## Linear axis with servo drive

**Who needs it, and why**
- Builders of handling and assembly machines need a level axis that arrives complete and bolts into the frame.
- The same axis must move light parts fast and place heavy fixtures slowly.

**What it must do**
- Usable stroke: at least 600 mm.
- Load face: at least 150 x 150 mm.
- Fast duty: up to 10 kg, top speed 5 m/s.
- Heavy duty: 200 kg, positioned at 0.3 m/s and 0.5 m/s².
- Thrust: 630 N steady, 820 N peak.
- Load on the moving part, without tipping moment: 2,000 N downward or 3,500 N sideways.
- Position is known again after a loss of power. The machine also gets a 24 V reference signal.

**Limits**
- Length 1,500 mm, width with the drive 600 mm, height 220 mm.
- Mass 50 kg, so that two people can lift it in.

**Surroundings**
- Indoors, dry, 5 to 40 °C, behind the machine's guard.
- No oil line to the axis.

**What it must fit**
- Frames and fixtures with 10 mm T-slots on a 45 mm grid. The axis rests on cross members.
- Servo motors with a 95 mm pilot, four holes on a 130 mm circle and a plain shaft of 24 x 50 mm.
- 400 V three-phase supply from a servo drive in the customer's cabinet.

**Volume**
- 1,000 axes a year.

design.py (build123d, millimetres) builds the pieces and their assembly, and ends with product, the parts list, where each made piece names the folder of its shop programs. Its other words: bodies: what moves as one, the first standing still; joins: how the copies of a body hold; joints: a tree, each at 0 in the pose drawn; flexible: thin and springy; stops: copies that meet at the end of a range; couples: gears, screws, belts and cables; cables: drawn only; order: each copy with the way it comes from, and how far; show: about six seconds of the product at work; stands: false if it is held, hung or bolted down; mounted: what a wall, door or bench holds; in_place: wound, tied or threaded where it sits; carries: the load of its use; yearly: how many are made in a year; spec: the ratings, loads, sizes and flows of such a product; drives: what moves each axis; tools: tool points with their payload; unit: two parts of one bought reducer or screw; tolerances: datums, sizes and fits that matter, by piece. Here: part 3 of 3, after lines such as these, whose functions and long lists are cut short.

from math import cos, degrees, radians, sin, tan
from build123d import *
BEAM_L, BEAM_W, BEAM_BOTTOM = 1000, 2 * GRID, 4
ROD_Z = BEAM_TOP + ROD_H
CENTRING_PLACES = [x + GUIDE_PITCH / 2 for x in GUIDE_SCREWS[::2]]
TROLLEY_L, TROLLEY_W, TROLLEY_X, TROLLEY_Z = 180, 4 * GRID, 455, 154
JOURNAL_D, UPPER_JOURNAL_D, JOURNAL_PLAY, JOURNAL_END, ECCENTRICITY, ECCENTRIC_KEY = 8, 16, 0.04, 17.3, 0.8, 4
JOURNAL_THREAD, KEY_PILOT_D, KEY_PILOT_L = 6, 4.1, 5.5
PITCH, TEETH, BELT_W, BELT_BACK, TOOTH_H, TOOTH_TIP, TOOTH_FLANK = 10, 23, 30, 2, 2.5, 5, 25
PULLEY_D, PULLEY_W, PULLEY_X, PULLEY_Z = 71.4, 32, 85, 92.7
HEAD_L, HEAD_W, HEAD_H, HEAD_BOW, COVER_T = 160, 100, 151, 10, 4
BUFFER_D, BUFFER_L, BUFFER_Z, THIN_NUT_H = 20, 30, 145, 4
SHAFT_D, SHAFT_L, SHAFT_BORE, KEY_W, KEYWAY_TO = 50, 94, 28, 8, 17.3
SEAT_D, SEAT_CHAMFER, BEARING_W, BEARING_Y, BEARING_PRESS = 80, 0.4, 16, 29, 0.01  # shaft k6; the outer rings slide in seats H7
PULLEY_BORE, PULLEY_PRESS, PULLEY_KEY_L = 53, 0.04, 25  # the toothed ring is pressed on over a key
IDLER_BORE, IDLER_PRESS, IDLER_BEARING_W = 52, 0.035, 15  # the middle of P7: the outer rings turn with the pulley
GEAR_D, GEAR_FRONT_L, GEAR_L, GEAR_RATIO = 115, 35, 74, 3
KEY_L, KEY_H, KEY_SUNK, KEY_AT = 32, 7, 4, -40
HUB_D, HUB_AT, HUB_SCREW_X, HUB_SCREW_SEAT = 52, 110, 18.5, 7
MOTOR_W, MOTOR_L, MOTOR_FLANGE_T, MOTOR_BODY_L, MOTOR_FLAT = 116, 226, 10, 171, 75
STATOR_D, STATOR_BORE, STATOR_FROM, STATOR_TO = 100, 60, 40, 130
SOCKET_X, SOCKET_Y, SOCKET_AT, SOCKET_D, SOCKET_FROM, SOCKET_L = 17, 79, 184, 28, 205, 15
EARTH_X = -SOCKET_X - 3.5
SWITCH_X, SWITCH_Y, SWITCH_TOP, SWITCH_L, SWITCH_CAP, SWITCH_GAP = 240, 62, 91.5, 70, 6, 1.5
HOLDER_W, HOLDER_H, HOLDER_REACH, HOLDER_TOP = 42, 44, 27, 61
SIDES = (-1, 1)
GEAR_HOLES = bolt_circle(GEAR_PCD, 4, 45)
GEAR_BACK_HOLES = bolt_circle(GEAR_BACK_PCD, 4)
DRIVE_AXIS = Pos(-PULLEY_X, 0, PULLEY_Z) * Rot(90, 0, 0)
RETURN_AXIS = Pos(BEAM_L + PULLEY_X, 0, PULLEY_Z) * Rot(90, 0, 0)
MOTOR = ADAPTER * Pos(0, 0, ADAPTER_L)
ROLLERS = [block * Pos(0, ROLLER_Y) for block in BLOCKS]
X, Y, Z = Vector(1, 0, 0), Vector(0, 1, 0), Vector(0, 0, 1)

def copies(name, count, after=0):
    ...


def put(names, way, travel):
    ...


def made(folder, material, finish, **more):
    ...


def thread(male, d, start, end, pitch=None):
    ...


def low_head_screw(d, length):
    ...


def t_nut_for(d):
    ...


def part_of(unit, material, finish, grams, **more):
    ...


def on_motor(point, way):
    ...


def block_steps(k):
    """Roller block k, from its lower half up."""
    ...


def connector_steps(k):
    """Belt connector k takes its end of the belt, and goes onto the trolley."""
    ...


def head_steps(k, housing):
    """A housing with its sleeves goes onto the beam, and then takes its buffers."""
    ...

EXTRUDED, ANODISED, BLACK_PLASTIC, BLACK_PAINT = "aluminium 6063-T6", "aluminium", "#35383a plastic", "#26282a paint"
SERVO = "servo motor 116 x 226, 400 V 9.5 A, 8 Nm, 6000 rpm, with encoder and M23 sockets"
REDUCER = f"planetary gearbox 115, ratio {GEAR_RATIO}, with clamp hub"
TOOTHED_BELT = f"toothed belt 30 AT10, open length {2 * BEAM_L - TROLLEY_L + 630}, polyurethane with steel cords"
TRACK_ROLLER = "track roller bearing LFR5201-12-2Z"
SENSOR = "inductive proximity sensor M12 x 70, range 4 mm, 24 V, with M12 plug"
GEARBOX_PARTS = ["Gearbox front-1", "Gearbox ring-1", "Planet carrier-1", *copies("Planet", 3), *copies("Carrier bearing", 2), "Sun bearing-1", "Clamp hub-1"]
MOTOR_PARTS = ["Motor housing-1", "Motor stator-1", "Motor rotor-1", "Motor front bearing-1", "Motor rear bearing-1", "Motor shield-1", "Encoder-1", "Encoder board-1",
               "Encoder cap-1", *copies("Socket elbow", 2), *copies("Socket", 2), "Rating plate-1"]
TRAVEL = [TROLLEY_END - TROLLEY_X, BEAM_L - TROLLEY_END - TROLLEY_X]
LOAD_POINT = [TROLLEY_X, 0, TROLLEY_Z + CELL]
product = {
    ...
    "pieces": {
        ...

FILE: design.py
        "Axle nut": {"bought": "ISO4035 M12"},  # at 15 Nm, once the belt is tight and runs true, and the end panel is in
        "Axle spacer": made("axle_spacer", "aluminium 6061-T6", "aluminium"),
        "Tension screw": {"bought": "ISO4762 M6x65"},  # with a polyamide patch to DIN 267-28, which keeps the setting
        "Belt": part_of(TOOTHED_BELT, "TPU", "#2e3032 rubber", 405),
        "Belt end": part_of(f"end of the {TOOTHED_BELT}", "TPU", "#2e3032 rubber", 7),  # one piece with Belt, and not bought apart
        "Trolley profile": made("trolley_profile", EXTRUDED, ANODISED),
        "Block half": made("block_half", "aluminium A380", "aluminium"),
        "Upper block half": made("upper_block_half", "aluminium A380", "aluminium"),
        "Eccentric bolt": made("eccentric_bolt", "alloy steel 42CrMo4", "blackened steel", threads=[thread(True, 8, (0, 0, -JOURNAL_END), (0, 0, JOURNAL_THREAD - JOURNAL_END), 1)]),
        "Eccentric washer": {"bought": "ISO7089 M8"},
        "Lock nut": {"bought": "ISO4035 M8x1"},  # at 12 Nm, with a locking coat to DIN 267-28
        "Roller inner ring": part_of(TRACK_ROLLER, "steel", "steel", 16),
        "Roller": part_of(TRACK_ROLLER, "steel", "polished steel", 50),
        "Felt": made("felt", "felt", "white felt"),
        "Block nut": t_nut_for(8),
        "Block screw": low_head_screw(8, 40),  # at 16 Nm, with the block's sleeves pushed against the slot's outer flank
        "Belt connector": made("belt_connector", "aluminium 6061-T6", BLACK_PAINT),
        "Clamp plate": made("clamp_plate", "aluminium 6061-T6", "aluminium"),
        # Four teeth bear 880 N, and the squeeze of 5 kN adds 750 N on the belt's back even when half of it has relaxed.
        # Of the 1600 N that a run pulls at most, 1000 N come round the nose.
        "Clamp screw": {"bought": "ISO10642 M6x20"},  # at 3.5 Nm, with a locking coat to DIN 267-27
        "Connector screw": low_head_screw(12, 40),
        "Plug": made("plug", "PA6", BLACK_PLASTIC),
        "Switch actuator": made("switch_actuator", "mild steel S235", "zinc steel"),  # S355MC sheet
        "Actuator screw": {"bought": "ISO7380 M4x10", "finish": "zinc steel"},  # with a locking coat to DIN 267-27
        "Gearbox flange": made("gearbox_flange", "aluminium 6061-T6", "aluminium"),
        "Flange screw": low_head_screw(8, 25),
        "Tie screw": {"bought": "ISO4762 M6x30"},  # at 6 Nm, with a locking coat to DIN 267-27
        "Gearbox front": part_of(REDUCER, "steel", "polished steel", 1750, threads=[thread(False, 8, (x, y, 0), (x, y, 16)) for x, y in GEAR_HOLES]),
        "Gearbox ring": part_of(REDUCER, "steel", "blackened steel", 1550, threads=[thread(False, 6, (x, y, GEAR_L), (x, y, GEAR_L - 10)) for x, y in GEAR_BACK_HOLES]),
        "Planet carrier": part_of(REDUCER, "steel", "steel", 950),
        "Planet": part_of(REDUCER, "steel", "steel", 40),
        "Carrier bearing": part_of(REDUCER, "steel", "steel", 155),
        "Sun bearing": part_of(REDUCER, "steel", "steel", 50),
        "Clamp hub": part_of(REDUCER, "steel", "steel", 580, threads=[thread(False, 6, (HUB_SCREW_X, 1, HUB_AT), (HUB_SCREW_X, 16, HUB_AT))]),
        "Hub screw": {"bought": "ISO4762 M6x20"},
        "Key": {"bought": f"parallel key DIN 6885 A {KEY_W} x {KEY_H} x {KEY_L}", "material": "steel", "finish": "steel"},
        "Motor adapter": made("motor_adapter", "aluminium 6061-T6", "aluminium"),
        "Adapter screw": {"bought": "ISO4762 M6x20"},
        "Adapter plug": made("plug", "PA6", BLACK_PLASTIC),
        "Motor housing": part_of(SERVO, "aluminium", BLACK_PAINT, 1700),
        "Motor stator": part_of(SERVO, "steel", "copper", 3300),
        "Motor rotor": part_of(SERVO, "steel", "steel", 2200),
        "Motor front bearing": part_of(SERVO, "steel", "steel", 200),
        "Motor rear bearing": part_of(SERVO, "steel", "steel", 105),
        "Motor shield": part_of(SERVO, "aluminium", BLACK_PAINT, 460),
        "Encoder": part_of(SERVO, "aluminium", "aluminium", 150),
        "Encoder board": part_of(SERVO, "FR4", "green plastic", 15),
        "Encoder cap": part_of(SERVO, "aluminium", BLACK_PAINT, 95),
        "Socket elbow": part_of(SERVO, "zinc", BLACK_PAINT, 60),
        "Socket": part_of(SERVO, "brass", "chrome", 26),
        "Rating plate": part_of(SERVO, "aluminium", "aluminium", 3),
        "Motor washer": {"bought": "ISO7089 M8"},
        "Motor screw": {"bought": "ISO4762 M8x25", "finish": "zinc steel"},
        "Switch holder": made("switch_holder", "steel DC01", "zinc steel"),
        "Holder nut": t_nut_for(6),
        "Holder washer": {"bought": "ISO7089 M6"},
        "Holder screw": {"bought": "ISO7380 M6x16", "finish": "zinc steel"},
        "Switch": part_of(SENSOR, "brass", "chrome", 24, threads=[thread(True, 12, (0, 0, -SWITCH_CAP), (0, 0, -SWITCH_L), 1)]),
        "Switch cap": part_of(SENSOR, "PBT-GF30", BLACK_PLASTIC, 1),
        "Switch washer": {"bought": "toothed lock washer DIN 6797 J 12.5", "material": "spring steel", "finish": "zinc steel"},
        "Switch nut": {"bought": "thin nut M12x1, 17 across flats", "material": "brass", "finish": "chrome", "threads": [thread(False, 12, (0, 0, 0), (0, 0, THIN_NUT_H), 1)]},
        "Earth washer": {"bought": "serrated lock washer DIN 6798 A 6.4", "material": "spring steel", "finish": "zinc steel"},
        "Earth stud": {"bought": "ISO7380 M6x10", "finish": "zinc steel"},
    },
    "tolerances": {
        "Hollow shaft": {"features": [
            {"at": [-SHAFT_BORE / 2, 0, 0], "size": "H7"},
            {"at": [(PULLEY_BORE + PULLEY_PRESS) / 2, 0, 0], "size": "h6"},
            *[{"at": [(SHAFT_D + BEARING_PRESS) / 2, 0, side * (BEARING_Y + BEARING_W / 2)], "size": "js6"} for side in SIDES]]},  # 50 k6
        "Return pulley": {"features": [{"at": [(IDLER_BORE - IDLER_PRESS) / 2, 0, side * PULLEY_W / 4], "size": "JS7"} for side in SIDES]},  # 52 P7
    },
    "bodies": {
        "frame": ["Beam-1"],
        "trolley": ["Trolley profile-1", "Switch actuator-1",
                    *[copy for name in ("Dowel sleeve", "Block sleeve", "Felt", "Block nut", "Block screw", "Connector sleeve") for copy in copies(name, 8)],
                    *[copy for name in ("Block half", "Upper block half", "Eccentric bolt", "Eccentric washer", "Lock nut", "Roller inner ring", "Clamp screw",
                                        "Connector screw", "Plug") for copy in copies(name, 4)],
                    *[copy for name in ("Belt connector", "Belt end", "Clamp plate", "Actuator screw") for copy in copies(name, 2)]],
        "drive pulley": ["Hollow shaft-1", "Pulley key-1", "Drive pulley-1", *copies("Flange collar", 2), *copies("Drive bearing inner", 2), "Key-1", "Planet carrier-1",
                         *copies("Planet", 3)],  # the planets also spin on their pins
        "return pulley": ["Return pulley-1", "Return circlip-1", *copies("Return bearing outer", 2), *copies("Pulley flange", 2), *copies("Pulley screw", 6)],
        "rotor": ["Motor rotor-1", "Clamp hub-1", "Hub screw-1"],
        **{f"roller {k + 1}": [f"Roller-{k + 1}"] for k in range(4)},
    },
    "joins": [
        *[[rod_copy, "Guide profile-1", "crimp"] for rod_copy in copies("Guide rod", 2)],  # pressed in, and the grooves' lips rolled tight on them
        ["Cover strip-1", "Guide profile-1", "snap"],
        *[[f"Head sleeve-{k + 1}", ("Drive housing-1", "Return housing-1")[k // 2], "press"] for k in range(4)],
        *[[f"Dowel sleeve-{k + 1}", f"Block half-{k // 2 + 1}", "press"] for k in range(8)],
        *[[f"Dowel sleeve-{2 * k + 1}", f"Upper block half-{k + 1}", "press"] for k in range(4)],  # each block's other sleeve stands in the slot
        *[[f"Block sleeve-{k + 1}", f"Upper block half-{k // 2 + 1}", "press"] for k in range(8)],
        *[[f"Connector sleeve-{k + 1}", f"Belt connector-{k // 4 + 1}", "press"] for k in range(8)],
        *[[f"Plug-{k + 1}", f"Belt connector-{k // 2 + 1}", "snap"] for k in range(4)],
        ["Adapter plug-1", "Motor adapter-1", "snap"],
        ["Drive pulley-1", "Hollow shaft-1", "press"],
        *[[inner, "Hollow shaft-1", "press"] for inner in copies("Drive bearing inner", 2)],
        *[[outer, "Return pulley-1", "press"] for outer in copies("Return bearing outer", 2)],
        *[[f"Axle spacer-{k + 1}", f"Return bearing inner-{k + 1}", "press"] for k in range(2)],
        *[[f"Clamp plate-{k + 1}", f"Belt end-{k + 1}", "clamp"] for k in range(2)],  # drawn touching, before its screws squeeze the belt
        ["Clamp hub-1", "Motor rotor-1", "clamp"],
    ],
    # Three settings are drawn as set and locked: each eccentric (0.8 either way), the return axle (6 either way, to 820 N in each run)
    # and the switch (along its slot, and up to its gap)
    "joints": [
        {"name": "travel", "type": "slide", "on": "frame", "moves": "trolley", "at": [TROLLEY_X, 0, ROD_Z], "axis": list(X), "range": TRAVEL},
        {"name": "drive pulley", "type": "hinge", "on": "frame", "moves": "drive pulley", "at": list(DRIVE_AXIS.position), "axis": list(Y)},
        {"name": "return pulley", "type": "hinge", "on": "frame", "moves": "return pulley", "at": list(RETURN_AXIS.position), "axis": list(Y)},
        {"name": "rotor", "type": "hinge", "on": "frame", "moves": "rotor", "at": list(MOTOR.position), "axis": list(Y)},
        *[{"name": f"roller {k + 1}", "type": "hinge", "on": "trolley", "moves": f"roller {k + 1}", "at": list((place * Pos(ECCENTRICITY, 0)).position), "axis": list(Z)}
          for k, place in enumerate(ROLLERS)],
    ],
    "stops": [{"joint": "travel", "at": TRAVEL[0], "between": ["Belt connector-1", "Buffer-1"]},
              {"joint": "travel", "at": TRAVEL[1], "between": ["Belt connector-2", "Buffer-3"]}],
    "couples": [
        {"follows": "drive pulley", "drive": "travel", "ratio": 360 / (TEETH * PITCH), "between": ["Drive pulley-1", "Belt end-1"], "belt": "Belt-1"},
        {"follows": "return pulley", "drive": "drive pulley", "between": ["Return pulley-1", "Drive pulley-1"], "belt": "Belt-1"},
        {"follows": "rotor", "drive": "drive pulley", "ratio": GEAR_RATIO, "between": ["Clamp hub-1", "Planet-1"], "unit": True},
        *[{"follows": f"roller {k + 1}", "drive": "travel", "between": [f"Roller-{k + 1}", f"Guide rod-{k // 2 + 1}"], "friction": True} for k in range(4)],
    ],
    # 8 Nm x 3 x 0.97 on a pitch radius of 36.6 give 630 N; the servo drive limits the peak to the head's 30 Nm.
    # The steady force is that at low speed; it falls toward top speed
    "drives": [{"joint": "travel", "by": ["Motor stator-1", "Motor rotor-1"], "rated": 630, "peak": 820, "speed": 5000, "brake": False}],
    # up to 10 kg run at 5 m/s and the full thrust; 200 kg, all that the guide bears, are only positioned, at 0.3 m/s and 0.5 m/s2
    "tools": [{"on": "Trolley profile-1", "at": LOAD_POINT, "payload_kg": 200}],
    "carries": [{"on": ["Trolley profile-1"], "newtons": 2000}],
    # Supply, all from the cabinet's servo drive behind a 16 A breaker. It limits current, and travel to 10 short of each buffer, from the absolute encoder.
    # Its stop button brakes the motor and then cuts its torque; on a fault or a loss of power it shorts the phases, and the motor brakes by itself:
    #   400 V three-phase, 9.5 A steady and 12 A at the torque limit: Socket-1, power lead, stator. The axis lies level, and has no holding brake.
    #   Protective earth: Socket-1, earth lead, motor shield. The axis has its own, a 6 mm2 lead from the cabinet to Earth stud-1;
    #   bare faces join housing, flange, gearbox and adapter. The cabinet and its leads are left out
    #   12 V, 60 mA, position and winding temperature: Socket-2, feedback lead, encoder board.
    #   24 V, 10 mA, and the drive's reference input: the M12 plug of Switch-1.
    "cables": [
        {"d": 4, "finish": "orange plastic", "through": [on_motor((-SOCKET_X, SOCKET_Y, SOCKET_FROM), -Z), on_motor((-SOCKET_X, MOTOR_W / 2, SOCKET_AT), -Y),
                                                         on_motor((-SOCKET_X, 38, MOTOR_BODY_L - 6), -Z), on_motor((-SOCKET_X, 36, STATOR_TO + 16), -Z)]},
        {"d": 2.4, "finish": "green plastic", "through": [on_motor((EARTH_X, SOCKET_Y, SOCKET_FROM), -Z), on_motor((EARTH_X, MOTOR_W / 2, SOCKET_AT - 1), -Y),
                                                          on_motor((EARTH_X, 28, SOCKET_AT - 5), -Y)]},
        {"d": 3, "finish": "grey plastic", "through": [on_motor((SOCKET_X, SOCKET_Y, SOCKET_FROM), -Z), on_motor((SOCKET_X, MOTOR_W / 2, SOCKET_AT), -Y),
                                                       on_motor((SOCKET_X, 42, SOCKET_AT), -Y), on_motor((SOCKET_X, 28, SOCKET_AT + 14), Z), on_motor((SOCKET_X, 28, 212), Z)]},
    ],
    "order": [
        {"put": ["Beam-1"]},
        put(copies("Guide nut", 20), -X, BEAM_L),
        put(copies("Holder nut", 2), -X, SWITCH_X + HOLDER_W),
        put(copies("Centring block", len(CENTRING_PLACES)), Z, 10),
        {"group": "guide", "steps": [{"put": ["Guide profile-1"]}, put(copies("Guide rod", 2), X, BEAM_L + 10)]},
        put("@guide", Z, 15),
        put(copies("Guide screw", 20), Z, 50),
        put("Cover strip-1", Z, 15),
        *[block_steps(k) for k in range(4)],

        {"group": "trolley", "steps": [{"put": ["Trolley profile-1"]}, put(copies("Block nut", 8), X, TROLLEY_L),
                                       *[put(f"@block {k + 1}", -Z, 15) for k in range(4)], put(copies("Block screw", 8), -Z, 50)]},
        put("@trolley", -X, TROLLEY_X + TROLLEY_L),
        *head_steps(0, "Drive housing-1"),
        *head_steps(1, "Return housing-1"),
        {"group": "drive shaft", "steps": [{"put": ["Hollow shaft-1"]}, put("Pulley key-1", -Z, 10), put("Drive pulley-1", Y, 70), *[step for k, side in enumerate(SIDES) for step in (
            put(f"Flange collar-{k + 1}", Y * side, 40), put([f"Drive bearing inner-{k + 1}", f"Drive bearing outer-{k + 1}"], Y * side, 25))]]},
        put("@drive shaft", -Y, HEAD_W + 5),
        {"group": "idler", "steps": [{"put": ["Return pulley-1"]}, put("Return circlip-1", Y, 25), *[step for k, side in enumerate(SIDES) for step in (
            {"group": f"idler bearing {k + 1}", "steps": [{"put": [f"Return bearing inner-{k + 1}", f"Return bearing outer-{k + 1}"]}, put(f"Axle spacer-{k + 1}", Y * side, 20)]},
            put(f"@idler bearing {k + 1}", Y * side, 25), put(f"Pulley flange-{k + 1}", Y * side, 20), put(copies("Pulley screw", 3, 3 * k), Y * side, 15))]]},
        put("@idler", X, HEAD_L),
        put("Return axle-1", -Y, HEAD_W),
        put(copies("Tension screw", 2), X, 90),
        {"group": "gear unit", "steps": [
            {"put": GEARBOX_PARTS},
            put("Key-1", Z, 10),
            put("Hub screw-1", -Z, 40),
            put("Gearbox flange-1", Y, 70),
            put(copies("Flange screw", 4), Y, 40),
            put("Motor adapter-1", -Y, 55),
            put(copies("Adapter screw", 4), -Y, 75)]},
        put("@gear unit", -Y, 50),
        put(copies("Tie screw", 3), Y, 120),
        {"put": ["Belt-1"], "in_place": "threaded"},
        *connector_steps(0),
        *connector_steps(1),
        put("Switch actuator-1", -Z, 15),
        put(copies("Actuator screw", 2), -Z, 15),
        put(MOTOR_PARTS, -Y, 60),
        put(copies("Motor washer", 4), -Y, MOTOR_L),
        put(copies("Motor screw", 4), -Y, MOTOR_L + 20),
        put("Adapter plug-1", -Z, 15),
        put(copies("End panel", 2), Z, HEAD_H + 5),  # the belt is tight by now; the panel slides in before the axle's nuts draw the cheeks together
        *[put(f"{name}-{k + 1}", Y * side, 15) for k, side in enumerate(SIDES) for name in ("Axle washer", "Axle nut")],
        put(copies("Top cover", 2), Z, 10),
        put(copies("Cover screw", 4), Z, 15),
        put(copies("Bottom cover", 2), -Z, 10),
        put(copies("Cover screw", 4, 4), -Z, 15),
        *[step for k, way in enumerate((Y, -Y, Y)) for step in (put(f"Side cover-{k + 1}", way, 10), put(copies("Side cover screw", 3, 3 * k), way, 15))],
        put("Switch holder-1", -Y, 15),
        put(copies("Holder washer", 2), -Y, 15),
        put(copies("Holder screw", 2), -Y, 25),
        put(["Switch-1", "Switch cap-1"], Z, 45),
        put("Switch washer-1", Z, 40),
        put("Switch nut-1", Z, 40),
        put("Switch washer-2", -Z, 40),
        put("Switch nut-2", -Z, 40),
        put("Earth washer-1", Y, 10),
        put("Earth stud-1", Y, 15),
    ],
    "show": [{"move": {"travel": TRAVEL[0] + 10}, "seconds": 1.2}, {"move": {"travel": TRAVEL[1] - 10}, "seconds": 1.8},
             {"move": {"travel": SWITCH_X - TROLLEY_X + TROLLEY_L / 2}, "seconds": 1.8}, {"move": {"travel": 0}, "seconds": 1.2}],
    "stands": False,
    "mounted": ["Beam-1"],  # by its lower slots, on cross members between the heads, inside a machine whose guard covers belt and trolley
    "spec": {
        "size": [BEAM_L + 2 * HEAD_L, 517, None],
        "grams": 39500,
        "volts": 400,
        "loads": [{"on": "Trolley profile-1", "newtons": 3500, "way": list(Y), "at": [TROLLEY_X, 0, ROD_Z]}, {"joint": "drive pulley", "newton_metres": 30}],
        "mates": [["Motor adapter-1", "PCD 130"], ["Gearbox flange-1", "PCD 100"]],
    },
}
